Home cooks who make fresh pasta need a hand-cranked pasta machine. It rolls dough into an even sheet in several passes, each thinner than the last, then slits the sheet into either broad or thin noodles. One person works it, with one hand on the crank and the other on the dough. The same crank must serve the rolling and both cuts.

It stands at the edge of a kitchen table and is held there by a clamp that comes with it. Between uses it goes into a cupboard. It meets flour, damp dough and fingers. It is brushed clean and never washed, so flour must not reach the drive. Everything that touches dough must be safe for food.

This is a mid-priced product that should look good on the table and last for years. Cost matters, but not above feel and finish.

| Target or limit | Value |
|---|---|
| Yearly volume | 100,000 |
| Sheet width, rolled and cut | at least 125 mm |
| Roller gap under load | thinnest 0.8 mm or less, thickest 2.2 mm or more |
| Locked thickness settings | at least 7 |
| Noodle widths | 5.5 to 7.5 mm and 1.5 to 2.3 mm |
| Force spreading the rollers | 500 N |
| Crank torque | 3.5 N m, with at most 45 N at the hand |
| Effort to free the thickness setting | at most 20 N |
| Table tops | 12 to 45 mm thick |
| Clamp force the machine must bear | 300 N |
| Size without crank and clamp | 240 wide x 235 deep x 175 mm high |
| Mass with cutter and crank | at most 3.0 kg |

## Design

**1. What the loads ask for**

Three loads size the machine. Dough spreads the rollers with 500 N, or 250 N at each end. The hand puts in 3.5 N m. The clamp pulls one side down with 300 N. A crank radius of 95 mm turns the torque into 3500 / 95 = 37 N at the hand.

**2. Where the cutter goes**

The roller head is 131 mm high and the cutter's side plates are 50 mm high. Stacked on top, the cutter would bring the machine to 181 mm, over the 175 mm limit. I hang it behind the head instead, where its top is at 156 mm. The base is set back 23 mm under this overhang.

The cutter lifts off. Its two front rods, 16 mm apart, slide down forked brackets, and the overhung weight wedges them there. With the crank in the rear socket, 37 N acts up to 155 mm behind the rods. That gives a couple of 37 x 155 / 16 = 360 N on them, before the head's own weight. There is no latch to find or break, but only weight and wedging hold the head down. The crank can also push up with 37 N, so the hold must be worked out and tested, with a latch added if it fails.

**3. A frame that sets its own width**

Two drawn steel plates, 1.2 mm thick with 6.5 mm rims, stand 137 mm apart on shouldered tie rods. Nuts clamp the plates against the shoulders, at the rear with the cutter's brackets between, so the width needs no adjustment. Thin covers shield the gears from flour outside. Each is held by one screw.

**4. Stiff rollers that stay light**

Solid 25 mm rollers would weigh about 525 g each. Tubes with a 21.4 mm bore weigh about 137 g, which saves nearly 780 g on the pair, before the hubs. Under 500 N spread along its length, a tube bends 5 x 500 x 137³ / (384 x 210,000 x 8,880) = 0.009 mm. The rollers are S355 tube, ground and chromed, with sintered stainless hubs pressed into the ends.

**5. One dial moves both ends of the roller**

Two adjusting screws could set the gap, but 0.2 mm of difference between them would make a wedge-shaped sheet. I use an eccentric shaft through the rear roller. Its thick middle is 1.1 mm off the journals' axis, so both ends move together.

- Nine stops, 18° apart, give gaps from 0.46 to 2.51 mm. Play in the bearings adds about 0.14 mm under load.
- The right journal bears on the plate with 250 / (6.94 x 1.2) = 30 MPa. The left one runs in a 2.5 mm brace outside the gears.
- Plain pilots on the tie rods locate the brace in reamed holes, so the gap needs no setting at assembly.
- The dial slides on flats and a spring seats it over a fixed pin. A pull of 2.2 mm frees it. With three active coils, the spring rate is 70,000 x 0.9⁴ / (8 x 12.1³ x 3) = 1.1 N/mm. Compressed by 10 to 12.2 mm, it gives 11 to 13 N.

**6. Gears whose centres move**

The rollers must turn 1:1 while their centres go from 25.46 to 27.51 mm. Standard teeth of module 2, with a 30 mm tip circle, would have a contact ratio of only 0.81 at the widest gap. I lengthen the 13 teeth to a 30.9 mm tip circle, which gives 1.06, or about 1.0 with the bearings' play taken up. At the thinnest gap the tips still clear the roots by 0.26 mm.

The price is undercut teeth with narrow tips. At the thinnest gap I estimate a contact ratio of about 0.9. Below 1, the teeth part before the next pair meets, so their form must change before release.

**7. Getting the dough off**

A sprung stainless blade under each roller peels the sheet away. Each blade is welded to a 6 x 2.5 mm bar, so that it presses along its whole length. The blades' friction also helps to hold the crank where it is left.

**8. Slitting**

Each cut has two grooved rollers at 16.25 mm centres and 17.5 mm across, so the lands enter the opposite grooves by 1.25 mm. Lands and grooves are 6.4 and 6.6 mm for broad noodles, and 1.8 and 2.0 mm for thin ones. The clearance is 0.1 mm a side, and end play at the left bushes is held to 0.08 mm. A bush can shift by another 0.04 mm in its plate, 0.12 mm in all, so the lands can rub: the play must be cut or the grooves widened. Acetal combs lift the noodles out, and they fall between the two combs of a pair. The cutters are mild steel and stay soft, since they shear only dough.

**9. One crank, three sockets**

A fixed crank for each drive would add mass and get in the way. One 8 mm rod plugs into any of three sockets, and a cross pin drives it. The grip's ribs sweep a radius of 108.5 mm about an axis 100 mm above the table, so the crank must swing past the table's edge.

**10. Clamping through the leg**

The clamp's arm passes through a port in the right leg, and its screw presses under the table straight below. A long rubber pad under the leg takes the force directly into the table.

**How each family is made at 100,000 a year**

| Pieces | Process | What it asks |
|---|---|---|
| Base, plates, covers, dial cap (DC01, but HC420LA for the right plate) | blank, draw, pierce, chrome | one thickness, rounded corners; the left plate's pilot holes reamed |
| Guards, scrapers | progressive die | one section, easy bends |
| Brace, brackets (S355) | compound die | flat; the brace's fitting holes reamed |
| Hubs, gears | press and sinter | one pressing axis |
| Cutters, tie rods, cutter rods, eccentric shaft | turn, then plate | bar stock |
| Scraper bars, comb rods | saw from bright flat bar | stock sections |
| Crank, clamp frame (23MnB4) | bend, drill, tap the clamp's hole, plate | bends of 1.5 diameters |
| Dial | zinc die casting, chrome | draft, cored holes |
| Bushes, thrust washers, combs (acetal), grip (PP) | injection moulding | draft, even walls |
| Feet | pressed rubber | cored pockets |
| Smooth rollers | bore the seats, grind, chrome | a shoulder at each seat |
| Spacers, foot sleeves, index pin (C10C) | cold heading, then plating | simple round shapes |
| Dial spring | coiling | closed ends |

Bought: screws, nuts, washers, rivets, standoffs, spring pins, the grip's push-on cap, and the clamp's wing screw and pad.

**Order of assembly**

1. Press the hubs into the rollers. Put the left thrust washer and the eccentric shaft in the rear one. Rivet the brackets to the plates, and fit bushes and standoffs. Weld the scrapers to their bars.
2. Stand the tie rods and rollers in the left plate, then lay in the right thrust washer. Add scrapers and guards, and lower the right plate. The bars' pointed ends find their slots.
3. Rivet the index pin into the brace. Fit gears, spacers and brace, and tighten the nuts.
4. Screw on the base and feet, then fit the covers.
5. Fit dial, spring, washer, nut and cap.
6. Lay the cutters in mesh in a jig and build their frame round them. Press on the gears, put in the combs from below, thread their rods, and fit the covers.
7. Pin the crank and fit its grip. Hang the cutter, plug in the crank, and assemble the clamp.

**Check against the brief**

| Target | Verdict |
|---|---|
| Sheet width | met: 136.2 mm rolled, 129.8 mm at the broad-noodle cutter and 129 mm at the thin one |
| Gap under load | thickest met, at about 2.6 mm; thinnest about 0.6 mm before shaft and frame give, which must be shown to stay under 0.2 mm |
| Settings | met: 9 |
| Noodles | met: about 6.5 and 1.9 mm |
| Spreading force | met for the roller tubes, at 500 x 137 / 8 / 710 = 12 MPa against 355 MPa, and the shaft's right bearing, at 30 MPa against the plate's 420 MPa; the shaft, brace and rest of the frame to be worked out, then tested |
| Hand force | met: 37 N at 3.5 N m |
| Setting effort | 11 to 13 N from the spring; friction on the flats and pin must be shown to add under 7 N |
| Table tops | met: 10 to 52 mm |
| Clamp force | not shown: in DC01 the right plate's foot would yield first, at 220 to 270 N; DC01 yields at 280 MPa at most and HC420LA at 420 MPa at least, which gives 420 / 280 x 220 = 330 N; about 140 N should hold the machine; HC420LA is harder to draw, and the rim may tear at the plate's inner corners; the foot must be worked out with the draw's thinning, strengthened if it falls short, and tested |
| Size | met: 199 x 209 x 156 mm |
| Mass | met by calculation: about 2.9 kg; the base and all that spans the plates weigh about 13 g per mm, so plates 150 mm apart would add 13 x 13 = 169 g and bring it to about 3.1 kg |
| Food safety | to be tested |
| Flour kept from the drive | not shown: covers but no seals, and the slots in the left plates of both the roller head and the cutter stand 0.75 mm open beside the guards' tabs, and the dial's mark is a 1.5 mm hole through the left cover; these must be closed, then tested |
| Cost | not costed |
| Years of use | not shown: wear of gears, bushes and blades to be worked out and run in a life test |

Some weak spots stay open. Only friction keeps the crank in its socket, so it needs a detent unless tests show that it holds. The combs may bow by up to about 0.5 mm as they cool, but clear the cutters' cores by only 0.1 mm, so the first mouldings must be measured and the mould corrected.

A feed mouth 11 mm wide would admit a fingertip, and so would cutter mouths of 9 mm. That I don't accept, so all three are 4.9 mm wide. The test fingers for children over and under three are 8.6 and 5.6 mm thick. Their round tips sink in by at most 1.5 mm, which is short of the bite. The rolled sheet is thin enough to pass the cutters' mouths, but thick dough and folded sheets need pressing flatter than 4.9 mm by hand before they are rolled. A hard push could spring the guards' edges apart, so the mouths must be tested with both fingers, and with dough, and the edges stiffened if a finger gets in. Cranked backwards, the rollers can draw a finger in from below. The thin-noodle cutters might catch a small child's, as their combs stand about 6 mm apart. Both places need guards, which aren't in the model yet.

design.py (build123d, millimetres) builds the pieces and their assembly, and ends with product, the parts list, where each made piece names the folder of its shop programs. Its other words: bodies: what moves as one, the first standing still; joins: how the copies of a body hold; joints: a tree, each at 0 in the pose drawn; lifted: off the floor for this move; stops: copies that meet at the end of a range; couples: gears, screws, belts and cables; followers: pushed along until they touch; springs: their two ends; order: each copy with the way it comes from, and how far; show: about six seconds of the product at work; comes_out: pulls right out; beside: lies by the product; pushed: stays until it is moved on; bends: pressed aside as the other moves; edge: stands at a table's edge; yearly: how many are made in a year; spec: the ratings, loads, sizes and flows of such a product. Part 1 of 2:

FILE: design.py
"""Hand-cranked pasta machine: a pair of smooth rollers with a nine-step dial, and a two-way noodle cutter."""
from math import acos, asin, atan2, cos, degrees, pi, radians, sin, tan

from build123d import *


# Base and feet
BASE_L, BASE_W, BASE_R, BASE_T, BASE_TOP, BASE_EDGE = 185, 142, 14, 1, 11, 3.2
BASE_Y = 23  # set back, under the cutter's overhang
LIP_W, LIP_Z, LIP_R, BASE_TAPER = 3, 4.2, 1.6, 5
RIDGE_FOOT, RIDGE_TOP, RIDGE_H = (131, 88, 8), (115, 14, 4), 2.4  # length, width, corner radius
FOOT_L, FOOT_W, FOOT_R, FOOT_WEB, FOOT_WALL, HEAD_WELL = 124, 21, 6, 3, 4, 10
PAD_GAP, FOOT_POCKETS = (26, 18, 2), [(-49, 18), (-11, 10), (24, 22), (49, 18)]  # middle, length, height; middles and lengths
SCREW_X, SCREW_PITCH, SCREW_CLEAR = 75.7, 28, 4.5  # for M4 screws
FOOT_SLEEVE = 6.2, 4.3, 2.6  # outside, bore, length: the screws clamp through it and only nip the rubber

# Side plates and covers; outlines are (y, z, radius) from the nip, depths run outward from the plate's inner face
HALF, AXIS_Z = 68.5, 100
LEG_Y, LEG_W, LEG_R, SOLE = 12, 52, 7, BASE_TOP - AXIS_Z
SIDE = [(LEG_Y - LEG_W / 2, SOLE, LEG_R), (LEG_Y + LEG_W / 2, SOLE, LEG_R), (LEG_Y + LEG_W / 2, -25, 12), (48, -11, 7),
        (48, 13, 7), (27, 31, 7), (-27, 31, 7), (-48, 13, 7), (-48, -12, 7), (-37, -25.5, 7), (LEG_Y - LEG_W / 2, -25.5, 9)]
PLATE_T, PLATE_EDGE, RIM_H, FLANGE_W = 1.2, 3.6, 6.5, 14.5
COVER_T, COVER_EDGE, COVER_INSET = 0.6, 3, PLATE_T + 0.25
HEAD_H, LEG_H, STEP_FROM, STEP_TO, STEP_R = 16.5, 13, -36, -28, 8
OPENING_H = 11  # the cover's bottom wall is cut away over the base nuts
PORT_AT, PORT_D = (LEG_Y, -68), 16  # takes the upper arm of the table clamp
STANDOFF_AT, STANDOFF_D, DIMPLE_D, DIMPLE_FLOOR, DIMPLE_DEPTH = (-3, -19), 4.2, 14.5, 7, 1.9  # M3 clinch standoff
ROD_Y, ROD_BAR, ROD_D, ROD_ENDS, ROD_HOLE = 37, 9, 6, (-83.5, 76.5), 6.2  # shouldered, with M6 ends
PILOT_HOLE, PILOT_CLEAR = 7, 7.2  # a plain pilot on each rod dowels the brace to the left plate, in reamed holes

# Guards and scrapers: the sheet's middle line, and tabs as (leg of that line, distance along it)
GUARD_T, GUARD_R, GUARD_PLAY, TAB_W, TAB_L, SLOT_W = 0.5, 3, 0.1, 4, 1.5, 1.3
GUARD = [(-2.6, 10.2), (-26, 27), (-44, 11.5), (-44, -12), (-34, -23)]  # this mouth and the cutters' are 4.9 wide, to shut out a child's finger of 5.6
REAR_GUARD = GUARD[:2] + [(-42, 13.2), (-42, -12), (-36, -19.5)]  # backed by the tie rod
GUARD_TABS, NOSE_TAB, GUARD_NOTCH, NOTCH_DEPTH = [(0, 13.9), (1, 9)], (2, 18), [(1, 17), (3, 6)], 2.7
SCRAPER_T, SCRAPER_R, SCRAPER_HALF, BLADE_L, SCRAPER_FLANGE = 0.3, 1.4, HALF - 0.3, 18, 8.5
BLADE_AT, BLADE_SLOPE, BLADE_FREE, BLADE_BITE = 10, 22, 5, 0.1  # degrees from the roller's bottom, from level, and of preload
BAR_W, BAR_T, BAR_SEAT = 6, 2.5, (0, 3.5)  # a bar keeps each scraper from twisting, so that it presses along its whole length
BAR_MITRE = 30  # its pointed end finds the slot as the right plate goes on, and draws the blade onto its roller

# Smooth rollers and their drive
ROLLER_D, ROLLER_BORE, ROLLER_L, SEAT_D, SEAT_L = 25, 21.4, 136.2, 22, 9
MID_GAP, THROW = 1.55, 1.1
ROLLER_Y = (ROLLER_D + MID_GAP) / 2
HUB_X, PLUG_D, PLUG_L, NECK_D, KEY_SLOT = ROLLER_L / 2 - SEAT_L, SEAT_D + 0.025, 8, 14.85, 4
BUSH = BUSH_BORE, BUSH_D, BUSH_FLANGE, BUSH_BARB = 15, 18, 20.5, 0.3
BUSH_L, BUSH_FLANGE_T, BUSH_GROOVE, BUSH_PLAY = 2, 1.2, PLATE_T + 0.04, BUSH_BORE - NECK_D
THRUST_WASHER = SEAT_D - 0.3, NECK_D + 0.25, BUSH_FLANGE_T  # outside, bore, thickness: one in each end of the rear roller
GATE_FLAT = 0.6  # on the washer's rim, so that the gate's stub stays clear of the roller's seat
# Long, thinned, undercut teeth, for centres of 25.45 to 27.5: the contact ratio is 1.06 at the widest gap, and 1.0 with the play taken up
MODULE, TEETH, GEAR_TIP, GEAR_ROOT, GEAR_THINNED = 2, 13, 30.9, 19.5, 0.26
GEAR_X, GEAR_W, KEY_L = 70.8, 5.5, 3  # all gears and journals run in food-grade grease
SHAFT_BORE, JOURNAL_HOLE, PLAY = 10, 7, 0.06
SPACER_D, SPACER_L, BRACE_T, BRACE_R = 10, 7, 2.5, 7.5
BRACE_X = HALF + PLATE_T + SPACER_L
PILOT = PILOT_HOLE - 0.05, -BRACE_X - 1.3  # diameter, and where it ends in the brace
SHAFT_LEFT, SHAFT_RIGHT = BRACE_X - 0.1, HALF - 0.3  # the eccentric's shoulders

# Dial; heights run outward from its back
DIAL_X, DIAL_NECK, DIAL_D, DIAL_WALL, DIAL_CONE, DIAL_H = 86, 39.5, 45, 1.5, (5.5, 11.5), 16.5
CAP_D, CAP_T, CAP_EDGE, CAP_SEAT, CAP_H, CAP_CROWN, CAP_TIGHT = DIAL_D - 2 * DIAL_WALL, 0.5, 2.5, 2.8, 5.8, 0.7, 0.05  # the seat is bored after plating; the cap's chrome makes the fit 0.07 tight
SCALLOPS, SCALLOP_R, SCALLOP_Z = 8, 12, 5.2
PRY_W, PRY_DEPTH = 5, CAP_SEAT + 1  # a notch lets a blade under the cap
SETTINGS, INDEX_STEP, INDEX_R, INDEX_HOLE, GROOVE_DEPTH = 9, 18, 15, 3.2, 1.7
PIN_D, PIN_BODY, PIN_TAIL, PIN_HOLE, PIN_SINK, PIN_SHOULDER, PIN_L = 3, 6, 4, 4.1, 5.6, 8.8, 12.6
DIAL_FLOOR, INDEX_FLOOR, BOSS_D, FLATS_AF, FLATS_L, PULL = 2, 3.3, 10.2, 5.2, 11, 2.2
SPRING_D, SPRING_WIRE, SPRING_FREE = 13, 0.9, 19
STUD_D, STUD_L, WASHER_T = 5, 8.2, 1.2  # M5 stud
DIAL_TURN = (SETTINGS - 1) * INDEX_STEP
THINNEST = 6  # the eccentric's angle from the nip, for gaps of 0.45 to 2.5; dough takes up the play and adds 0.14
REAR_Y, REAR_Z = ROLLER_Y - THROW * cos(radians(THINNEST)), -THROW * sin(radians(THINNEST))

# Crank and grip; lengths run outward from the socket's mouth
SOCKET_X, SOCKET_D, SOCKET_SLOT, SLOT_DEPTH = 84.5, 8.2, 3, 6
CRANK_D, CRANK_R, CRANK_BEND, CRANK_TIP, CRANK_KNEES, CRANK_ANGLE = 8, 95, 12, 20, (35, 62), -17
CROSS_PIN_D, CROSS_PIN_L, CROSS_PIN_WALL, CROSS_PIN_CHAMFER, CROSS_PIN_SLOT = 2.5, 12, 0.5, 0.5, 0.3  # ISO 8752 spring pins, driven in after plating
GRIP_AT, GRIP_L, GRIP_NOSE, GRIP_D, GRIP_END, GRIP_CONE = 77, 75, 17.5, 24, 23, 25
RIBS, RIB_W, RIB_D, RIB_L = 8, 4.5, 27, 41
GRIP_WALL, GRIP_BORE, GRIP_PLAY, SLEEVE_D, SLEEVE_L = 2, 8.3, 0.3, 12.6, 32
NOSE_SINK = CROSS_PIN_D + GRIP_PLAY
CROSS_PINS = [(0, 0, CROSS_PIN_D / 2 - SLOT_DEPTH), (CRANK_R, 0, GRIP_AT + CROSS_PIN_D / 2)]  # one drives, one stops the grip
GRIP_WASHER, PUSH_ON_D, PUSH_ON_H, PUSH_ON_T = (16, 8.4, 1.6), 16, 6.3, 0.4  # an M8 washer and an 8 mm push-on axle cap keep the grip on
PUSH_ON_AT = GRIP_AT + SLEEVE_L + GRIP_WASHER[2] + GRIP_PLAY
CRANK_END = PUSH_ON_AT + 4

# Table clamp, for tops of 10 to 52; it is off the machine and lies behind it
CLAMP_D, CLAMP_BEND, CLAMP_ARM, CLAMP_SPAN, CLAMP_THROAT, CLAMP_AT = 10, 15, 42, 94, 32, (-60, 143)
CLAMP_SCREW_D, CLAMP_SCREW_L, WING_SPAN, WING_H, BALL_D, PAD_D, PAD_H = 6, 60, 31, 16, 4.5, 12, 7
CLAMP_TRAVEL = CLAMP_SCREW_L - CLAMP_D - PAD_H + 2

# Cutter head, from the point midway between its two nips
CUT_Y, CUT_Z, CUT_COVER_H, CUT_HALF = 106.5, 130, 14.5, HALF + 0.3  # it slides over the brackets with play
CUT_SIDE = [(-58, -24, 7), (44, -24, 7), (54, -12, 7), (54, 11, 7), (30, 26, 7), (-41, 26, 7), (-58, 11, 7)]
CUT_GUARDS = {"front": ([(-22.1, 9.5), (-33, 15.4), (-53.5, 13), (-53.5, -20)], [(0, 6.6), (1, 4.5), (1, 14)], [(2, 4.8), (2, 33)]),
              "middle": ([(16.9, 10.5), (6, 22), (-6, 22), (-16.9, 10.5)], [(0, 7.2), (2, 8.5)], []),
              "rear": ([(42, -20), (50, -11), (50, 9), (33, 19.5), (22.1, 10.5)], [(1, 5), (3, 7)], [])}
PROPPED_TABS = CUT_GUARDS["front"][1][::2]  # dough is pressed on this guard, so these stand on their slots' inner edges
HANG_Y, HANG_Z, HANG_PITCH = -49, -16, 16  # two rods slide down the brackets' slots
CUT_RODS = [(HANG_Y, HANG_Z + HANG_PITCH), (HANG_Y, HANG_Z), (43.5, 1)]
CUT_ROD_BAR, CUT_ROD_D, CUT_ROD_END, CUT_ROD_HOLE = 7, 5, 76.5, 5.2  # shouldered, with M5 ends
CUT_STANDOFF_AT = (0, 15)
CUT_MODULE, CUT_TEETH, CUT_GEAR_W, CUT_GEAR_BORE, KNURL_D = 1.25, 13, 8, 7, 7.05  # pressed onto a knurl, up to its shoulder
CUT_CENTRES = CUT_MODULE * CUT_TEETH
CUT_D, CORE_D, COLLAR_D, CUT_SOCKET_X, STUB_X = 17.5, 10.5, 14.5, 82.5, 72.5
CUTTER_BUSH, SOCKET_BUSH = (8, 11, 13, 0.22), (13, 16, 18, 0.3)  # bore, outside, flange, barb; the flanges leave 0.75 between them for the gates' stubs
END_PLAY = 0.08  # collar and gear hold each cutter at its left bush, closer than the lands clear each other
CUT_GEAR_X, LEFT_COLLAR = CUT_HALF + BUSH_L + END_PLAY / 2, CUT_HALF - BUSH_FLANGE_T - END_PLAY / 2
RIGHT_COLLAR = LEFT_COLLAR - 0.4
PAIRS = {"wide": (-19.5, 6.4, 6.6, 10, 6.2), "narrow": (19.5, 1.8, 2, 34, 1.5)}  # nip's y, land, groove, count, comb finger
COMB_L, COMB_W, COMB_FLANK, COMB_DRAFT, COMB_ROOT_R, COMB_CORE = 134.6, 9.8, 5, 0.6, 0.8, (3, 4)  # flanks and walls lean in by so many degrees
# Deep skirts keep the fingers' shrinkage from bowing a comb; the wide one's thick fingers take a thinner back and thicker skirts
COMB_BACKS = {"wide": (-9.9, -22, COMB_FLANK), "narrow": (-9.3, -23, COMB_DRAFT)}  # top, the skirts' lower edge, and their lean
COMB_ROD_Z, COMB_ROD_W, COMB_ROD_T, COMB_ROD_L = -13, 4, 3, 164.6  # flat, so that it keys the comb; the covers keep it in
COMB_SLOT, COMB_ROOF = COMB_ROD_W + 0.2, COMB_ROD_Z + COMB_ROD_T / 2 + 0.05
BRACKET_T, BRACKET_H, BRACKET_FROM, PRONG_TIP, PRONG_ROOT, RIVET_D, RIVET_Z = 2, 30, 31, 7.2, 9.4, 3, 10
FRONT_RAMP, REAR_RAMP = (2.5, 6.5), (4, 10)  # lead-ins: width, and height over the upper rod

UP, STANDING = (Align.CENTER, Align.CENTER, Align.MIN), (Align.CENTER, Align.MIN)


def polar(radius, angle):
    return Vector(radius, 0).rotate(Axis.Z, angle)


def outline(corners, inset=0):
    with BuildSketch() as sketch:
        with BuildLine():
            FilletPolyline([c[:2] for c in corners], radius=[c[2] for c in corners], close=True)
        make_face()
        if inset:
            offset(amount=-inset)
    return sketch.sketch


def turned(points):
    """A body of revolution about Z, from (radius, height) corners."""
    with BuildPart() as body:
        with BuildSketch(Plane.XZ):
            Polygon(*points, align=None)
        revolve(axis=Axis.Z)
    return body.part


def along(path, leg, distance):
    """The place on a sheet's middle line, with X along the line and Y to the inside."""
    way = (Vector(path[leg + 1]) - Vector(path[leg])).normalized()
    return Location(Vector(path[leg]) + way * distance, degrees(atan2(way.Y, way.X)))


def band(path, thickness, radius):
    with BuildSketch() as sketch:
        with BuildLine() as line:
            FilletPolyline(path, radius=radius) if len(path) > 2 else Line(path)
        trace(line.line, line_width=thickness)
    return sketch.sketch


def slots(path, tabs, propped=()):
    """Slots for a sheet's tabs: the tab bears on the slot's ends and on its outer edge, or, if propped, on its inner one."""
    aside = (SLOT_W - GUARD_T) / 2 - 0.05
    with BuildSketch() as sketch:
        with Locations([along(path, *tab) * Pos(0, -aside if tab in propped else aside) for tab in tabs]):
            Rectangle(TAB_W + 0.2, SLOT_W)
    return sketch.sketch


def tabbed_sheet(path, tabs, notch=(), half=HALF):
    """A bent sheet that spans the plates; its ends are cut back between the two places of the notch."""
    half -= GUARD_PLAY
    with BuildPart() as sheet:
        extrude(band(path, GUARD_T, GUARD_R), half, both=True)
        with Locations([along(path, *tab) for tab in tabs]):
            Box(TAB_W, GUARD_T, 2 * (half + TAB_L))
        if notch:
            start, end = notch
            stretch = [along(path, *start).position, *path[start[0] + 1:end[0] + 1], along(path, *end).position]
            with BuildSketch(Plane.XY.offset(half), Plane.XY.offset(-half)):
                add(band(stretch, 2 * GUARD_T, GUARD_R))
            extrude(amount=NOTCH_DEPTH, both=True, mode=Mode.SUBTRACT)
    return sheet.part


SCRAPER_TIP = polar((ROLLER_D + SCRAPER_T) / 2 - BLADE_BITE, BLADE_AT - 90)
SCRAPER_ROOT = SCRAPER_TIP - polar(BLADE_L, BLADE_SLOPE)
SCRAPER = [SCRAPER_ROOT + polar(SCRAPER_FLANGE, BLADE_SLOPE + 90), SCRAPER_ROOT, SCRAPER_TIP]
BAR_AT = along(SCRAPER, *BAR_SEAT) * Pos(0, (SCRAPER_T + BAR_T) / 2)


def base_form(inset):
    """All that lies under the pan's top face, or under a face that is deeper by the inset."""
    with BuildPart() as form:
        with BuildSketch(Plane.XY.offset(LIP_Z - inset)):
            RectangleRounded(BASE_L - 2 * (LIP_W + inset), BASE_W - 2 * (LIP_W + inset), BASE_R - LIP_W - inset)
        extrude(amount=BASE_TOP - LIP_Z, taper=BASE_TAPER)
        fillet(form.edges().group_by(Axis.Z)[-1], BASE_EDGE - inset)
        Box(BASE_L + 30, BASE_W + 30, LIP_Z - inset, align=UP)
        fillet(form.faces().filter_by(Plane.XY).sort_by(Axis.Z)[1].inner_wires()[0].edges(), LIP_R + inset)
        for size, z in (RIDGE_FOOT, BASE_TOP), (RIDGE_TOP, BASE_TOP + RIDGE_H):
            with BuildSketch(Plane.XY.offset(z - inset)):
                RectangleRounded(*size)
        loft()
    return form.part


def make_base():
    with BuildPart() as base:
        with BuildSketch():
            RectangleRounded(BASE_L, BASE_W, BASE_R)
        extrude(amount=BASE_TOP + 2 * RIDGE_H)
        add(base_form(0), mode=Mode.INTERSECT)
        add(base_form(BASE_T), mode=Mode.SUBTRACT)
        with Locations((0, LEG_Y - BASE_Y)), GridLocations(2 * SCREW_X, SCREW_PITCH, 2, 2):
            Hole(SCREW_CLEAR / 2)
    return base.part


def make_foot():
    """A deep strip whose long pad stands under the leg, so that the clamp's force goes straight into the table."""
    height = BASE_TOP - BASE_T
    middle, length, gap = PAD_GAP
    with BuildPart() as foot:
        with BuildSketch():
            RectangleRounded(FOOT_W, FOOT_L, FOOT_R)
        extrude(amount=height)
        with Locations((0, middle)):
            Box(FOOT_W, length, gap, align=UP, mode=Mode.SUBTRACT)
        with BuildSketch(Plane.XY.offset(height)):
            for y, pocket in FOOT_POCKETS:
                with Locations((0, y)):
                    RectangleRounded(FOOT_W - 2 * FOOT_WALL, pocket, FOOT_WEB)
        extrude(amount=1.5 * FOOT_WEB - height, mode=Mode.SUBTRACT)
        with Locations(Pos(0, LEG_Y - BASE_Y) * Rot(Y=180)), GridLocations(0, SCREW_PITCH, 1, 2):
            CounterBoreHole(FOOT_SLEEVE[0] / 2 - 0.1, HEAD_WELL / 2, height - FOOT_WEB)  # grips the sleeve
    return foot.part


def plate_form(corners, inset, height=RIM_H):
    with BuildPart() as form:
        with BuildSketch(Plane.XY.offset(inset)):
            add(outline(corners, inset))
        extrude(amount=height - inset)
        fillet(form.edges().group_by(Axis.Z)[0], PLATE_EDGE - inset)
    return form.part


def side_plate_holes(right):
    """All holes in a side plate's floor; on the left the rear roller's hub swings in a wide one."""
    with BuildSketch() as holes:
        with Locations((-ROLLER_Y, 0)):
            Circle(BUSH_D / 2)
        with Locations((ROLLER_Y, 0)):
            Circle((JOURNAL_HOLE if right else BUSH_D) / 2)
        with Locations((-ROD_Y, 0), (ROD_Y, 0)):
            Circle((ROD_HOLE if right else PILOT_HOLE) / 2)
        with Locations((ROD_Y, RIVET_Z), (ROD_Y, -RIVET_Z)):
            Circle(RIVET_D / 2 + 0.05)
        with Locations(STANDOFF_AT):
            Circle(STANDOFF_D / 2)
        if right:
            with Locations(PORT_AT):
                Circle(PORT_D / 2)
        bar = BAR_AT * Rectangle(BAR_W + 0.15, BAR_T + 0.1, mode=Mode.PRIVATE)
        add([slots(GUARD, [*GUARD_TABS, NOSE_TAB]), slots(REAR_GUARD, GUARD_TABS).mirror(Plane.YZ),
             Pos(-ROLLER_Y, 0) * bar, Pos(REAR_Y, REAR_Z) * bar.mirror(Plane.YZ)])
    return holes.sketch


def handed(part, right):
    return part if right else part.mirror(Plane.YZ)


def make_side_plate(right):
    with BuildPart() as plate:
        add(plate_form(SIDE, 0))
        add(plate_form(SIDE, PLATE_T), mode=Mode.SUBTRACT)
        extrude(side_plate_holes(right), PLATE_EDGE, both=True, mode=Mode.SUBTRACT)
        with BuildSketch(Plane.XZ.offset(-SOLE)):  # foot flange
            with Locations((LEG_Y, (RIM_H + FLANGE_W) / 2)):
                Rectangle(LEG_W - 2 * LEG_R, FLANGE_W - RIM_H)
            fillet(vertices().group_by(Axis.Y)[-1], 2)
        extrude(amount=-PLATE_T)
        with BuildSketch(Plane.XZ.offset(-SOLE)):
            with Locations((LEG_Y, SCREW_X - HALF)), GridLocations(SCREW_PITCH, 0, 2, 1):
                Circle(SCREW_CLEAR / 2)
        extrude(amount=-PLATE_T, mode=Mode.SUBTRACT)
    return handed(plate.part, right)


def cover_form(corners, height, screw_at, inset, start=PLATE_EDGE):
    """A cover's outside, or its inside at an inset of one thickness; the roller head's cover steps down to the leg."""
    with BuildPart() as form:
        with BuildSketch(Plane.XY.offset(start)):
            add(outline(corners, COVER_INSET + inset))
        extrude(amount=height - inset - start)
        if corners is SIDE:
            with BuildSketch(Plane.YZ):
                add(outline([(SOLE - 20, LEG_H, 1), (STEP_FROM, LEG_H, STEP_R), (STEP_TO, height, STEP_R), (60, height, 1),
                             (60, 40, 1), (SOLE - 20, 40, 1)], -inset))
            extrude(amount=HALF, both=True, mode=Mode.SUBTRACT)
        walls = form.faces().filter_by(lambda face: abs(face.normal_at().Z) < 0.01)
        top = form.faces().filter_by(lambda face: face.normal_at().Z > 0.01)
        fillet(set(walls.edges()) & set(top.edges()), COVER_EDGE - inset)
        floor, level = height - DIMPLE_DEPTH - inset, height - inset
        with Locations(screw_at):  # dimple for the screw
            add(turned([(0, floor), (DIMPLE_FLOOR / 2, floor), (DIMPLE_D / 2, level), (0, level)]), mode=Mode.SUBTRACT)
    return form.part


def side_cover_holes(right):
    """Screw hole; crank hole and clamp port on the right; shaft hole, pin hole and the dial's mark on the left"""
    return [(*STANDOFF_AT, 3.4)] + ([(-ROLLER_Y, 0, BUSH_BORE + 1), (*PORT_AT, PORT_D)] if right else
                                    [(ROLLER_Y, 0, JOURNAL_HOLE + 1), (ROLLER_Y, INDEX_R, PIN_BODY + 1.2), (ROLLER_Y, DIAL_D / 2 + 1.5, 1.5)])


def cutter_cover_holes(right):
    """Screw hole, and the two crank holes on the right"""
    return [(*CUT_STANDOFF_AT, 3.4)] + [(nip - CUT_CENTRES / 2, 0, SOCKET_BUSH[0] + 1) for nip, *_ in PAIRS.values() if right]

def cover(corners, height, screw_at, holes):
    with BuildPart() as shell:
        add(cover_form(corners, height, screw_at, 0))
        add(cover_form(corners, height, screw_at, COVER_T), mode=Mode.SUBTRACT)
        for y, z, diameter in holes:
            with Locations((y, z)):
                Hole(diameter / 2)
    return shell.part


def make_side_cover(right):
    with BuildPart() as shell:
        add(cover(SIDE, HEAD_H, STANDOFF_AT, side_cover_holes(right)))
        with Locations((LEG_Y, SOLE)):
            Box(LEG_W - 2 * LEG_R, LEG_R, OPENING_H, align=UP, mode=Mode.SUBTRACT)
    return handed(shell.part, right)


def make_guard(rear):
    return tabbed_sheet(REAR_GUARD, GUARD_TABS, GUARD_NOTCH) if rear else tabbed_sheet(GUARD, [*GUARD_TABS, NOSE_TAB])

def make_scraper():
    with BuildPart() as scraper:
        extrude(band(SCRAPER, SCRAPER_T, SCRAPER_R), SCRAPER_HALF, both=True)
    return scraper.part


def make_scraper_bar():
    end = HALF + TAB_L
    with BuildPart() as bar:
        with BuildSketch(Plane.XZ):
            Polygon((-BAR_W / 2, -end), (BAR_W / 2, -end), (BAR_W / 2, end), (-BAR_W / 2, end + BAR_W * tan(radians(BAR_MITRE))), align=None)
        extrude(amount=BAR_T / 2, both=True)
    return bar.part


def shouldered_rod(bar, half, thread, start, end, pilot=None):
    """The nuts clamp the plates against its shoulders, which set the frame's width."""
    r, c = thread / 2, 0.5
    shank = [(r, pilot[1]), (pilot[0] / 2 - 0.2, pilot[1]), (pilot[0] / 2, pilot[1] + 0.2), (pilot[0] / 2, -half)] if pilot else [(r, -half)]
    return turned([(0, start), (r - c, start), (r, start + c), *shank, (bar / 2, -half), (bar / 2, half),
                   (r, half), (r, end - c), (r - c, end), (0, end)])


def make_tie_rod(rear):
    return shouldered_rod(ROD_BAR, HALF - BRACKET_T if rear else HALF, ROD_D, *ROD_ENDS, PILOT)


def make_sleeve(outside, bore, length):
    with BuildPart() as sleeve:
        Cylinder(outside / 2, length, align=UP)
        fillet(sleeve.edges().filter_by(GeomType.CIRCLE), 0.3)
        Hole(bore / 2)
    return sleeve.part


def make_brace():
    with BuildPart() as brace:
        with BuildSketch():
            with BuildLine():
                FilletPolyline((-ROD_Y - BRACE_R, -BRACE_R), (ROD_Y + BRACE_R, -BRACE_R), (ROD_Y + BRACE_R, BRACE_R),
                               (ROLLER_Y, INDEX_R + BRACE_R + 1), (-ROLLER_Y, BRACE_R), (-ROD_Y - BRACE_R, BRACE_R),
                               radius=BRACE_R - 1, close=True)
            make_face()
        extrude(amount=BRACE_T)
        for y, z, diameter in (-ROD_Y, 0, PILOT_HOLE), (ROD_Y, 0, PILOT_HOLE), (ROLLER_Y, 0, JOURNAL_HOLE):
            with Locations((y, z)):
                Hole(diameter / 2)
        with Locations((ROLLER_Y, INDEX_R, BRACE_T)):
            CounterSinkHole(PIN_HOLE / 2, PIN_SINK / 2, counter_sink_angle=90)
    return brace.part


def make_bracket():
    """A fork with a flared mouth. The cutter's two front rods slide straight down it, and the overhung head wedges them there."""
    y, low, rod = CUT_Y + HANG_Y, CUT_Z - AXIS_Z + HANG_Z, CUT_ROD_BAR / 2
    near, far, front, h = y - rod - 0.1, y + rod + 0.1, y - rod - 8, BRACKET_H / 2
    floor, high = low - rod, low + HANG_PITCH
    with BuildPart() as bracket:
        with BuildSketch():
            add(outline([(BRACKET_FROM, -h, 2), (front, -h, 4), (far + PRONG_ROOT, floor - 6, 6), (far + PRONG_ROOT, low, 10), (far + PRONG_TIP, high - 3, 10),
                         (far + PRONG_TIP, high + REAR_RAMP[1], 1.5), (far + REAR_RAMP[0], high + REAR_RAMP[1], 1.5), (far, high + 2, 3), (far, floor, rod),
                         (near, floor, rod), (near, high + 2, 3), (near - FRONT_RAMP[0], high + FRONT_RAMP[1], 2), (front, high + FRONT_RAMP[1], 3),
                         (front, h, 2), (BRACKET_FROM, h, 2), (BRACKET_FROM - 1, 0, 20)]))
        extrude(amount=BRACKET_T)
        with Locations((ROD_Y, 0)):
            Hole(PILOT_CLEAR / 2)
        with Locations((ROD_Y, RIVET_Z), (ROD_Y, -RIVET_Z)):
            Hole(RIVET_D / 2 + 0.05)
    return bracket.part


def make_roller():
    with BuildPart() as roller:
        Cylinder(ROLLER_D / 2, ROLLER_L)
        Hole(ROLLER_BORE / 2)
        with Locations((0, 0, HUB_X + SEAT_L / 2), (0, 0, -HUB_X - SEAT_L / 2)):
            Cylinder(SEAT_D / 2, SEAT_L, mode=Mode.SUBTRACT)
        chamfer(roller.edges().group_by(Axis.Z)[0] + roller.edges().group_by(Axis.Z)[-1], 0.3)
    return roller.part


def plug(diameter):
    """The part of a hub that is pressed into a roller, with its lead-in."""
    r = diameter / 2
    return turned([(0, 0), (r - 0.5, 0), (r - 0.2, 0.3), (r, 0.3), (r, PLUG_L), (0, PLUG_L)])


def make_plain_hub(plug_d=PLUG_D, bore=SHAFT_BORE):
    with BuildPart() as hub:
        add(plug(plug_d))
        Hole(bore / 2)
    return hub.part


def slotted_hub(plug_d, neck_d, end, slot, depth, bore, bore_depth=None):
    with BuildPart() as hub:
        add(plug(plug_d))
        Cylinder(neck_d / 2, end - HUB_X, align=UP)
        with Locations((0, 0, end - HUB_X)):
            Hole(bore / 2, bore_depth)
            Box(slot, PLUG_D, 2 * depth, mode=Mode.SUBTRACT)
    return hub.part


def make_gear_hub(plug_d=PLUG_D, neck_d=NECK_D, bore=SHAFT_BORE):
    return slotted_hub(plug_d, neck_d, GEAR_X + KEY_L, KEY_SLOT, KEY_L, bore)


def make_socket_hub(plug_d=PLUG_D, neck_d=NECK_D):
    """The socket is blind, so that no flour gets into the roller."""
    return slotted_hub(plug_d, neck_d, SOCKET_X, SOCKET_SLOT, SLOT_DEPTH, SOCKET_D, CRANK_TIP + 1)


def make_bush(bore, outside, flange, barb):
    """Snaps into a plate, flange inside."""
    r, outer = bore / 2, outside / 2
    return turned([(r, -BUSH_FLANGE_T), (flange / 2, -BUSH_FLANGE_T), (flange / 2, 0), (outer, 0), (outer, BUSH_GROOVE),
                   (outer + barb, BUSH_GROOVE), (outer + barb, BUSH_GROOVE + 0.15), (outer - 0.1, BUSH_L), (r, BUSH_L)])


def spur_gear(module, teeth, tip_d, root_d, thinned, width, bore):
    """Involute teeth of 20 degrees, the first one on X; under the base circle a waist clears the mate's tips."""
    base = module * teeth / 2 * cos(radians(20))
    involute = lambda radius: degrees(tan(acos(base / radius)) - acos(base / radius))
    half = degrees(pi / 2 - thinned / module) / teeth + involute(module * teeth / 2)
    flank = [polar(r, half - involute(r)) for r in (base + (tip_d / 2 - base) * (i / 4) ** 1.5 for i in range(5))]
    waist, root = polar(0.7 * base + 0.3 * root_d / 2, half - 0.35), polar(root_d / 2 - 0.1 * module, half + 2)
    with BuildPart() as gear:
        with BuildSketch():
            with BuildLine():
                ThreePointArc(flank[:3])
                ThreePointArc(flank[2:])
                ThreePointArc(flank[0], waist, root)
                mirror(about=Plane.XZ)
                for end in flank[-1], root:
                    Line(end, (end.X, -end.Y))
            tooth = make_face(mode=Mode.PRIVATE)
            Circle(root_d / 2)
            with PolarLocations(0, teeth):
                add(tooth)
            fillet(vertices().filter_by(lambda v: abs(Vector(v).length - root_d / 2) < 0.01), 0.3 * module)
            Circle(bore / 2, mode=Mode.SUBTRACT)
        extrude(amount=width)
    return gear.part


def gear_pockets():
    """They take the two prongs of a hub; the keys between them lie in its slot."""
    with BuildSketch() as pockets:
        Circle(NECK_D / 2 + 0.025)
        Rectangle(KEY_SLOT - 0.3, GEAR_ROOT, mode=Mode.SUBTRACT)
        fillet(vertices(), 0.25)
    return pockets.sketch


def make_gear():
    """The pockets are blind, so that a solid web backs the teeth."""
    with BuildPart() as gear:
        add(spur_gear(MODULE, TEETH, GEAR_TIP, GEAR_ROOT, GEAR_THINNED, GEAR_W, SHAFT_BORE + 0.3))
        with BuildSketch(Plane.XY.offset(GEAR_W)):
            add(gear_pockets())
        extrude(amount=-KEY_L, mode=Mode.SUBTRACT)
    return gear.part


def make_eccentric_shaft():
    body, journal, stud, end = (SHAFT_BORE - PLAY) / 2, (JOURNAL_HOLE - PLAY) / 2, STUD_D / 2, DIAL_X + FLATS_L
    with BuildPart() as shaft:
        add(turned([(0, -STUB_X), (journal - 0.4, -STUB_X), (journal, 0.4 - STUB_X), (journal, end), (stud, end),
                    (stud, end + STUD_L - 0.5), (stud - 0.5, end + STUD_L), (0, end + STUD_L)]))
        with Locations((THROW, 0, -SHAFT_RIGHT)):
            Cylinder(body, SHAFT_RIGHT + SHAFT_LEFT, align=UP)
        with Locations((0, 0, DIAL_X)), GridLocations(0, FLATS_AF + JOURNAL_HOLE, 1, 2):
            Box(JOURNAL_HOLE, JOURNAL_HOLE, FLATS_L, align=UP, mode=Mode.SUBTRACT)
    return shaft.part


def make_dial(seat_d=CAP_D):
    neck, rim, (low, high), seat = DIAL_NECK / 2, DIAL_D / 2, DIAL_CONE, DIAL_H - CAP_SEAT
    boss, top, first = BOSS_D / 2, FLATS_L - PULL, 90 + THINNEST
    with BuildPart() as dial:
        add(turned([(0, 0), (neck - 0.6, 0), (neck - 0.15, 0.5), (neck, low), (rim - 0.15, high), (rim, DIAL_H), (seat_d / 2, DIAL_H),
                    (seat_d / 2, seat), (CAP_D / 2 - 0.6, seat), (CAP_D / 2 - 0.7, high), (neck - 2, low), (neck - 2.1, INDEX_FLOOR),
                    (INDEX_R - 3.5, INDEX_FLOOR), (INDEX_R - 5, DIAL_FLOOR), (boss + 0.2, DIAL_FLOOR), (boss - 0.1, top), (0, top)]))
        with BuildSketch():  # slides on the shaft's flats
            Circle(JOURNAL_HOLE / 2 + 0.08)
            Rectangle(DIAL_D, FLATS_AF + 0.2, mode=Mode.INTERSECT)
        extrude(amount=top, taper=-0.6, mode=Mode.SUBTRACT)
        with BuildSketch():  # the pin's tip stays in this groove, whose ends stop the dial
            SlotArc(CenterArc((0, 0), INDEX_R, first, DIAL_TURN, mode=Mode.PRIVATE), INDEX_HOLE + 0.05)
        extrude(amount=GROOVE_DEPTH, mode=Mode.SUBTRACT)
        with PolarLocations(INDEX_R, SETTINGS, first, DIAL_TURN, endpoint=True):
            Hole(INDEX_HOLE / 2)
        with BuildSketch(Plane.XY.offset(DIAL_H)):  # a tick for each setting
            with PolarLocations(rim + 0.1, SETTINGS, first, DIAL_TURN, endpoint=True):
                Rectangle(0.7, 0.7, rotation=45)
        extrude(amount=low - DIAL_H, taper=-1.5, mode=Mode.SUBTRACT)
        with PolarLocations(neck + SCALLOP_R + 0.1, SCALLOPS, THINNEST), Locations((0, 0, SCALLOP_Z)):  # finger scallops
            Cylinder(SCALLOP_R, DIAL_D / 2, rotation=(90, 0, 0), mode=Mode.SUBTRACT)
        with BuildSketch(Plane.XY.offset(DIAL_H)):
            with Locations((0, -CAP_D / 2)):
                Rectangle(PRY_W, PRY_W)
        extrude(amount=-PRY_DEPTH, taper=5, mode=Mode.SUBTRACT)
    return dial.part


def cap_form(inset, start=0):
    r, top = (CAP_D + CAP_TIGHT) / 2 - inset, CAP_H - inset
    with BuildPart() as form:
        with BuildSketch(Plane.XZ):
            with BuildLine():
                Polyline((0, top + CAP_CROWN), (0, start), (r, start), (r, top))
                TangentArc((0, top + CAP_CROWN), (r, top), tangent=(1, 0))
            make_face()
            fillet(vertices().group_by(Axis.X)[-1].sort_by(Axis.Y)[-1], CAP_EDGE - inset)
        revolve(axis=Axis.Z)
    return form.part


def make_dial_cap():
    with BuildPart() as cap:
        add(cap_form(0))
        add(cap_form(CAP_T), mode=Mode.SUBTRACT)
    return cap.part


def ring(outer, bore, length):
    return turned([(bore / 2, 0), (outer / 2, 0), (outer / 2, length), (bore / 2, length)])


def make_thrust_washer():
    outside, bore, thickness = THRUST_WASHER
    with BuildPart() as washer:
        Cylinder(outside / 2, thickness, align=UP)
        Hole(bore / 2)
        split(bisect_by=Plane.YZ.offset(outside / 2 - GATE_FLAT), keep=Keep.BOTTOM)
    return washer.part


def make_dial_spring():
    return ring(SPRING_D, SPRING_D - 2 * SPRING_WIRE, FLATS_L - DIAL_FLOOR)


def make_crank():
    with BuildPart() as crank:
        with BuildLine(Plane.XZ):
            FilletPolyline((0, -CRANK_TIP), (0, CRANK_KNEES[0]), (CRANK_R, CRANK_KNEES[1]), (CRANK_R, CRANK_END), radius=CRANK_BEND)
        with BuildSketch(Plane.XY.offset(-CRANK_TIP)):
            Circle(CRANK_D / 2)
        sweep()
        chamfer(crank.edges().group_by(Axis.Z)[0] + crank.edges().group_by(Axis.Z)[-1], 0.5)
        with Locations(CROSS_PINS):
            Cylinder(CROSS_PIN_D / 2, CROSS_PIN_L, rotation=(0, 90, 0), mode=Mode.SUBTRACT)
    return crank.part


def make_cross_pin():
    with BuildPart() as pin:
        with Locations((0, 0, -CROSS_PIN_L / 2)):
            Cylinder(CROSS_PIN_D / 2, CROSS_PIN_L)
            chamfer(pin.edges().filter_by(GeomType.CIRCLE), CROSS_PIN_CHAMFER, 0.5 * CROSS_PIN_WALL)
            Cylinder(CROSS_PIN_D / 2 - CROSS_PIN_WALL, CROSS_PIN_L, mode=Mode.SUBTRACT)
        with Locations((0, -CROSS_PIN_D / 2, -CROSS_PIN_L / 2)):
            Box(CROSS_PIN_SLOT, CROSS_PIN_D, CROSS_PIN_L, mode=Mode.SUBTRACT)
    return pin.part


def make_grip():
    r, end = GRIP_D / 2, GRIP_END / 2
    nose, sleeve, sink, floor = GRIP_NOSE / 2, SLEEVE_D / 2, CROSS_PIN_L / 2 + 0.5, NOSE_SINK + GRIP_WALL
    with BuildPart() as grip:
        with BuildSketch(Plane.XY.offset(GRIP_CONE)):
            with PolarLocations(RIB_D / 2 - 1.6, RIBS):
                RectangleRounded(3.2, RIB_W, 0.9)
        extrude(amount=RIB_L, taper=0.6)
        add(turned([(GRIP_BORE / 2, NOSE_SINK), (sink, NOSE_SINK), (sink + 0.1, 0), (nose, 0), (r, GRIP_CONE), (end, GRIP_L), (end - GRIP_WALL + 0.5, GRIP_L),
                    (r - GRIP_WALL - 0.6, GRIP_CONE), (sleeve + 1.6, floor), (sleeve + 0.3, floor), (sleeve, SLEEVE_L), (GRIP_BORE / 2 + 0.3, SLEEVE_L)]))
        rims = grip.edges().filter_by(GeomType.CIRCLE).group_by(Axis.Z)
        fillet([rims[i].sort_by(SortBy.RADIUS)[-1] for i in (0, -1)], 1)
    return grip.part


def make_push_on_washer():
    """Dished and slit, so that its teeth bite the rod when it is pulled."""
    rim, r = PUSH_ON_D / 2 - PUSH_ON_T, CRANK_D / 2
    with BuildPart() as washer:
        add(turned([(rim - 0.3, 0), (rim, 0), (rim, 0.25), (r, 1.35), (r, 1.05)]))
        with PolarLocations(r + 0.5, 6):
            Box(2, 1.2, PUSH_ON_H, mode=Mode.SUBTRACT)
    return washer.part


def make_push_on_cap():
    with BuildPart() as cap:
        Cylinder(PUSH_ON_D / 2, PUSH_ON_H, align=UP)
        fillet(cap.edges().sort_by(Axis.Z)[-1], 4)
        offset(amount=-PUSH_ON_T, openings=cap.faces().sort_by(Axis.Z)[0])
    return cap.part


def make_clamp_frame():
    """The plain arm goes through the leg's port; the other carries the screw, under the leg."""
    with BuildPart() as frame:
        with BuildLine(Plane.XZ):
            FilletPolyline((0, -CLAMP_ARM), (0, 0), (CLAMP_SPAN, 0), (CLAMP_SPAN, -CLAMP_ARM), radius=CLAMP_BEND)
        with BuildSketch(Plane.XY.offset(-CLAMP_ARM)):
            Circle(CLAMP_D / 2)
        sweep()
        chamfer(frame.edges().group_by(Axis.Z)[0], 0.5)
        with Locations((CLAMP_SPAN, 0, -CLAMP_THROAT)):
            Cylinder(CLAMP_SCREW_D / 2, 2 * CLAMP_D, rotation=(0, 90, 0), mode=Mode.SUBTRACT)
    return frame.part


def ball_point(play=0):
    """The clamp screw's tip, from the ball's end up its neck."""
    with BuildPart() as point:
        with Locations((0, 0, BALL_D / 2)):
            Sphere(BALL_D / 2 + play)
            Cylinder(BALL_D / 2 - 0.5 + play, BALL_D, align=UP)
    return point.part


def make_clamp_screw():
    r, tip = CLAMP_SCREW_D / 2, PAD_H - 2 - CLAMP_SCREW_L
    with BuildPart() as screw:
        add(turned([(0, tip), (r - 0.5, tip), (r, tip + 0.5), (r, 0), (2 * r, 0), (1.7 * r, WING_H / 2), (0, WING_H / 2)]))
        add(Pos(Z=-CLAMP_SCREW_L) * ball_point())
        with BuildSketch(Plane.XZ):
            add(outline([(-1.5 * r, 1, 0.5), (1.5 * r, 1, 0.5), (WING_SPAN / 2, WING_H / 2, 4), (WING_SPAN / 2, WING_H, 4), (2 * r, WING_H, 3),
                         (0, WING_H / 3, 2), (-2 * r, WING_H, 3), (-WING_SPAN / 2, WING_H, 4), (-WING_SPAN / 2, WING_H / 2, 4)]))
        extrude(amount=r / 2, both=True)
    return screw.part


def make_clamp_pad():
    with BuildPart() as pad:
        add(turned([(0, -2), (PAD_D / 2, -2), (PAD_D / 2, 0.5), (BALL_D, PAD_H - 2.5), (0, PAD_H - 2.5)]))
        add(Pos(Z=0.03) * ball_point(0.03), mode=Mode.SUBTRACT)
    return pad.part


def cutter_plate_holes(right):
    """All holes in a cutter plate; the two large ones take the bushes of the crank sockets"""
    with BuildSketch() as holes:
        for nip, *_ in PAIRS.values():
            for side in -1, 1:
                with Locations((nip + side * CUT_CENTRES / 2, 0)):
                    Circle((SOCKET_BUSH if right and side < 0 else CUTTER_BUSH)[1] / 2)
                    with Locations((0, COMB_ROD_Z)):
                        Rectangle(COMB_ROD_W + 0.2, COMB_ROD_T + 0.2)
        with Locations(CUT_RODS):
            Circle(CUT_ROD_HOLE / 2)
        with Locations(CUT_STANDOFF_AT):
            Circle(STANDOFF_D / 2)
        add([slots(path, tabs, PROPPED_TABS) for path, tabs, _ in CUT_GUARDS.values()])
    return holes.sketch

def make_cutter_plate(right):
    with BuildPart() as plate:
        add(plate_form(CUT_SIDE, 0))
        add(plate_form(CUT_SIDE, PLATE_T), mode=Mode.SUBTRACT)
        extrude(cutter_plate_holes(right), PLATE_EDGE, both=True, mode=Mode.SUBTRACT)
    return handed(plate.part, right)


def make_cutter_cover(right):
    return handed(cover(CUT_SIDE, CUT_COVER_H, CUT_STANDOFF_AT, cutter_cover_holes(right)), right)


def make_cutter_guard(which):
    return tabbed_sheet(*CUT_GUARDS[which], half=CUT_HALF)


def make_cutter_rod():
    return shouldered_rod(CUT_ROD_BAR, CUT_HALF, CUT_ROD_D, -CUT_ROD_END, CUT_ROD_END)


def grooves(pair, driver):
    """The middles of a cutter's grooves; those of its mate lie half a pitch along."""
    _, land, groove, count, _ = PAIRS[pair]
    return [(i - count / 2 + (0.25 if driver else 0.75)) * (land + groove) for i in range(count)]

def make_cutter(pair, driver):
    _, land, groove, count, _ = PAIRS[pair]
    left_journal, right_journal = CUTTER_BUSH[0] - BUSH_PLAY, (SOCKET_BUSH if driver else CUTTER_BUSH)[0] - BUSH_PLAY
    steps = [(KNURL_D, -CUT_GEAR_X - CUT_GEAR_W, -CUT_GEAR_X), (left_journal, -CUT_GEAR_X, -LEFT_COLLAR), (COLLAR_D, -LEFT_COLLAR, RIGHT_COLLAR),
             (right_journal, RIGHT_COLLAR, CUT_SOCKET_X if driver else STUB_X)]
    with BuildPart() as cutter:
        Cylinder(CUT_D / 2, count * (land + groove) - (groove - land))
        for diameter, start, end in steps:
            with Locations((0, 0, start)):
                Cylinder(diameter / 2, end - start, align=UP)
        with Locations([(0, 0, z - groove / 2) for z in grooves(pair, driver)]):
            add(ring(CUT_D + 1, CORE_D, groove), mode=Mode.SUBTRACT)
        chamfer(cutter.edges().group_by(Axis.Z)[0] + cutter.edges().group_by(Axis.Z)[-1], 0.4)
        if driver:
            with Locations((0, 0, CUT_SOCKET_X)):  # crank socket
                Hole(SOCKET_D / 2, CRANK_TIP + 1)
                Box(CUT_D, SOCKET_SLOT, 2 * SLOT_DEPTH, mode=Mode.SUBTRACT)
    return cutter.part


def make_cutter_gear():
    tip, root = CUT_MODULE * (CUT_TEETH + 2), CUT_MODULE * (CUT_TEETH - 2.5)
    return spur_gear(CUT_MODULE, CUT_TEETH, tip, root, 0.06, CUT_GEAR_W, CUT_GEAR_BORE)


def make_comb(pair):
    """Lies along X under a cutter, with the rod between its skirts. Each finger's flanks run out on the groove's floor as stripping edges of 40 degrees."""
    (back, bottom, lean), finger, places = COMB_BACKS[pair], PAIRS[pair][4], grooves(pair, True)
    skirt, slot = back - bottom, COMB_ROOF - bottom
    with BuildPart() as comb:
        with BuildSketch(Plane.XZ):
            with Locations((0, bottom)):
                Trapezoid(COMB_L, skirt, 90 - COMB_DRAFT, align=STANDING)
            with Locations([(x, back) for x in places]):
                Trapezoid(finger, -back, 90 - COMB_DRAFT, align=STANDING)
            fillet(vertices().group_by(Axis.Y)[1], COMB_ROOT_R)
        extrude(amount=COMB_W, both=True)
        with BuildSketch(Plane.YZ):
            with Locations((0, back)):
                Trapezoid(COMB_W, -back, 90 - COMB_FLANK, align=STANDING)
            with Locations((0, bottom)):
                Trapezoid(COMB_W + 2 * skirt * tan(radians(lean)), skirt, 90 - lean, align=STANDING)
                Trapezoid(COMB_SLOT + 2 * slot * tan(radians(COMB_DRAFT)), slot, 90 - COMB_DRAFT, align=STANDING, mode=Mode.SUBTRACT)
            Circle(CORE_D / 2 + 0.1, mode=Mode.SUBTRACT)
        extrude(amount=COMB_L, both=True, mode=Mode.INTERSECT)
        if pair == "wide":  # its fingers are cored
            with BuildSketch(Plane.XY.offset(COMB_ROOF)):
                with Locations([(x, 0) for x in places]):
                    Rectangle(COMB_CORE[0], COMB_ROD_W - 0.2)
            extrude(amount=COMB_CORE[1], taper=1, mode=Mode.SUBTRACT)
    return comb.part


def make_comb_rod():
    with BuildPart() as rod:
        Box(COMB_ROD_W, COMB_ROD_T, COMB_ROD_L)
    return rod.part


def make_nut(d, across_flats, height, collar=0):
    with BuildPart() as nut:
        with BuildSketch():
            RegularPolygon(across_flats / 2, 6, major_radius=False, rotation=30)
        extrude(amount=height)
        if collar:
            Cylinder(0.47 * across_flats, height + collar, align=UP)
        Hole(d / 2)
    return nut.part


def make_screw(d, length, head_d, head_h, point):
    with BuildPart() as screw:
        add(turned([(0, -length), (d / 2 - point / 2, -length), (d / 2, point - length), (d / 2, 0), (head_d / 2, 0), (head_d / 2, head_h), (0, head_h)]))
        fillet(screw.edges().group_by(Axis.Z)[-1], head_h / 2)
        with Locations((0, 0, head_h)), PolarLocations(0, 2, 0, 180):
            Box(d, 0.7, head_h, mode=Mode.SUBTRACT)
    return screw.part


def make_standoff(cover_height):
    return ring(STANDOFF_D, 3, cover_height - DIMPLE_DEPTH - COVER_T)


def make_rivet():
    r, grip = RIVET_D / 2, PLATE_T + BRACKET_T
    return turned([(0, 1.8), (r, 1.4), (2.6, 0), (r, 0), (r, -grip), (2.6, -grip), (r, -grip - 1.4), (0, -grip - 1.8)])


def index_stud(tail):
    """The index pin from its tail's profile on: a thick body stands on the brace, and only the tip that enters the dial is thin."""
    body, tip = PIN_BODY / 2, PIN_D / 2
    return [*tail, (body, BRACE_T), (body, PIN_SHOULDER - 0.4), (tip, PIN_SHOULDER + 0.1), (tip, PIN_L - 0.3), (tip - 0.3, PIN_L), (0, PIN_L)]


def make_index_pin():
    return turned(index_stud([(0, 0), (PIN_SINK / 2, 0), (PIN_HOLE / 2, (PIN_SINK - PIN_HOLE) / 2), (PIN_HOLE / 2, BRACE_T)]))


def right(x, y=0, z=0, turn=0):
    """A place x to the right of the middle, y and z from the nip, with the piece's Z pointing right."""
    return Plane((x, y, AXIS_Z + z), x_dir=(0, 1, 0), z_dir=(1, 0, 0)).location * Rot(Z=turn)


def left(x, y=0, z=0, turn=0):
    """The same to the left, with the piece's Z pointing left."""
    return Plane((-x, y, AXIS_Z + z), x_dir=(0, -1, 0), z_dir=(-1, 0, 0)).location * Rot(Z=turn)


CUT = Pos(0, CUT_Y, CUT_Z - AXIS_Z)
CUT_AXES = [nip + side * CUT_CENTRES / 2 for nip, *_ in PAIRS.values() for side in (-1, 1)]
GRIP_Y, GRIP_Z = -ROLLER_Y + CRANK_R * cos(radians(CRANK_ANGLE)), CRANK_R * sin(radians(CRANK_ANGLE))
CLAMP = Pos(*CLAMP_AT, CLAMP_D / 2) * Rot(X=-90 - degrees(asin((PAD_D - CLAMP_D) / 2 / CLAMP_THROAT)))  # it rests on its back and its pad
CLAMP_SCREW = CLAMP * Pos(CLAMP_SPAN + CLAMP_D / 2, 0, -CLAMP_THROAT) * Rot(Y=90)

if __name__ == "__main__":
    mesh = 2 * degrees(atan2(REAR_Z, REAR_Y + ROLLER_Y))
    outside, sides, rods = HALF + PLATE_T, (left, right), (-ROD_Y, ROD_Y)
    foot, scraper, roller, gear_hub, gear, bush = make_foot(), make_scraper(), make_roller(), make_gear_hub(), make_gear(), make_bush(*BUSH)
    bracket, cutter_gear, wide_comb, narrow_comb = make_bracket(), make_cutter_gear(), make_comb("wide"), make_comb("narrow")
    cover_screw, nut_m5 = make_screw(3, 6, 5.6, 2.4, 0.4), make_nut(CUT_ROD_D, 8, 4.7)
    screws = [Pos(x, LEG_Y + y) for x in (-SCREW_X, SCREW_X) for y in (-SCREW_PITCH / 2, SCREW_PITCH / 2)]
    under, scrapers = BASE_TOP - BASE_T - FOOT_SLEEVE[2], (right(0, -ROLLER_Y), left(0, REAR_Y, REAR_Z))
    bars, cutter_bush = (scrapers[0] * BAR_AT, scrapers[1] * BAR_AT * Rot(X=180)), make_bush(*CUTTER_BUSH)
    combs = [Pos(0, CUT_Y + y, CUT_Z) * Rot(Z=180 * i) for i, y in enumerate(CUT_AXES)]
    assembly = Compound(children=[
        Pos(0, BASE_Y) * make_base(),  # Base-1
        *[Pos(x, BASE_Y) * foot for x in (-SCREW_X, SCREW_X)],  # Foot
        *[place * Pos(Z=under) * make_sleeve(*FOOT_SLEEVE) for place in screws],  # Foot sleeve
        *[place * Pos(Z=under) * Rot(X=180) * make_screw(4, 12, 8, 3.1, 0.5) for place in screws],  # Base screw
        *[place * Pos(Z=BASE_TOP + PLATE_T) * make_nut(4, 7, 3.2, 1.8) for place in screws],  # Base nut
        left(HALF) * make_side_plate(False),  # Left plate-1
        right(HALF) * make_side_plate(True),  # Right plate-1
        left(HALF) * make_side_cover(False),  # Left cover-1
        right(HALF) * make_side_cover(True),  # Right cover-1
        *[side(HALF, *STANDOFF_AT) * make_standoff(HEAD_H) for side in sides],  # Standoff
        *[side(HALF + HEAD_H - DIMPLE_DEPTH, *STANDOFF_AT) * cover_screw for side in sides],  # Cover screw
        right(0) * make_guard(False),  # Front guard-1
        left(0) * make_guard(True),  # Rear guard-1
        *[place * scraper for place in scrapers],  # Scraper
        *[place * make_scraper_bar() for place in bars],  # Scraper bar
        *[right(x) * bracket for x in (-HALF, HALF - BRACKET_T)],  # Cutter bracket
        *[side(outside, ROD_Y, z) * make_rivet() for side in sides for z in (-RIVET_Z, RIVET_Z)],  # Rivet
        right(0, -ROD_Y) * make_tie_rod(False),  # Front tie rod-1
        right(0, ROD_Y) * make_tie_rod(True),  # Rear tie rod-1
        *[right(outside, y) * make_nut(ROD_D, 10, 5.2) for y in rods],  # Frame nut
        *[left(outside, y) * make_sleeve(SPACER_D, PILOT_CLEAR, SPACER_L) for y in rods],  # Spacer
        right(-BRACE_X - BRACE_T) * make_brace(),  # Brace-1
        *[left(BRACE_X + BRACE_T, y) * make_nut(ROD_D, 10, 3.2) for y in rods],  # Brace nut
        left(BRACE_X, ROLLER_Y, INDEX_R) * make_index_pin(),  # Index pin-1
        *[side(HALF, -ROLLER_Y) * bush for side in sides],  # Bush
        right(0, -ROLLER_Y) * roller,  # Roller-1
        left(HUB_X, -ROLLER_Y) * gear_hub,  # Gear hub-1
        right(-GEAR_X - GEAR_W, -ROLLER_Y) * gear,  # Gear-1
        right(HUB_X, -ROLLER_Y, 0, CRANK_ANGLE + 90) * make_socket_hub(),  # Socket hub-1
        right(0, REAR_Y, REAR_Z) * roller,  # Roller-2
        left(HUB_X, REAR_Y, REAR_Z, -mesh) * gear_hub,  # Gear hub-2
        right(-GEAR_X - GEAR_W, REAR_Y, REAR_Z, mesh) * gear,  # Gear-2
        right(HUB_X, REAR_Y, REAR_Z) * make_plain_hub(),  # Plain hub-1
        *[side(HUB_X + PLUG_L, REAR_Y, REAR_Z) * make_thrust_washer() for side in sides],  # Thrust washer
        left(0, ROLLER_Y, 0, -THINNEST) * make_eccentric_shaft(),  # Eccentric shaft-1
        left(DIAL_X, ROLLER_Y, 0, -THINNEST) * make_dial(),  # Dial-1
        left(DIAL_X + DIAL_FLOOR, ROLLER_Y) * make_dial_spring(),  # Dial spring-1
        left(DIAL_X + FLATS_L, ROLLER_Y) * ring(20, 5.3, WASHER_T),  # Dial washer-1
        left(DIAL_X + FLATS_L + WASHER_T, ROLLER_Y) * make_nut(STUD_D, 8, 4.7, 1.5),  # Dial nut-1
        left(DIAL_X + DIAL_H - CAP_SEAT, ROLLER_Y) * make_dial_cap(),  # Dial cap-1
        right(SOCKET_X, -ROLLER_Y, 0, CRANK_ANGLE) * make_crank(),  # Crank-1
        *[right(SOCKET_X, -ROLLER_Y, 0, CRANK_ANGLE) * Pos(at) * Pos(X=CROSS_PIN_L / 2) * Rot(Y=90) * make_cross_pin() for at in CROSS_PINS],  # Cross pin
        right(SOCKET_X + GRIP_AT, GRIP_Y, GRIP_Z) * make_grip(),  # Grip-1
        right(SOCKET_X + PUSH_ON_AT - GRIP_WASHER[2], GRIP_Y, GRIP_Z) * ring(*GRIP_WASHER),  # Grip washer-1
        right(SOCKET_X + PUSH_ON_AT, GRIP_Y, GRIP_Z) * make_push_on_washer(),  # Push-on washer-1
        right(SOCKET_X + PUSH_ON_AT, GRIP_Y, GRIP_Z) * make_push_on_cap(),  # Push-on cap-1
        CUT * left(CUT_HALF) * make_cutter_plate(False),  # Left cutter plate-1
        CUT * right(CUT_HALF) * make_cutter_plate(True),  # Right cutter plate-1
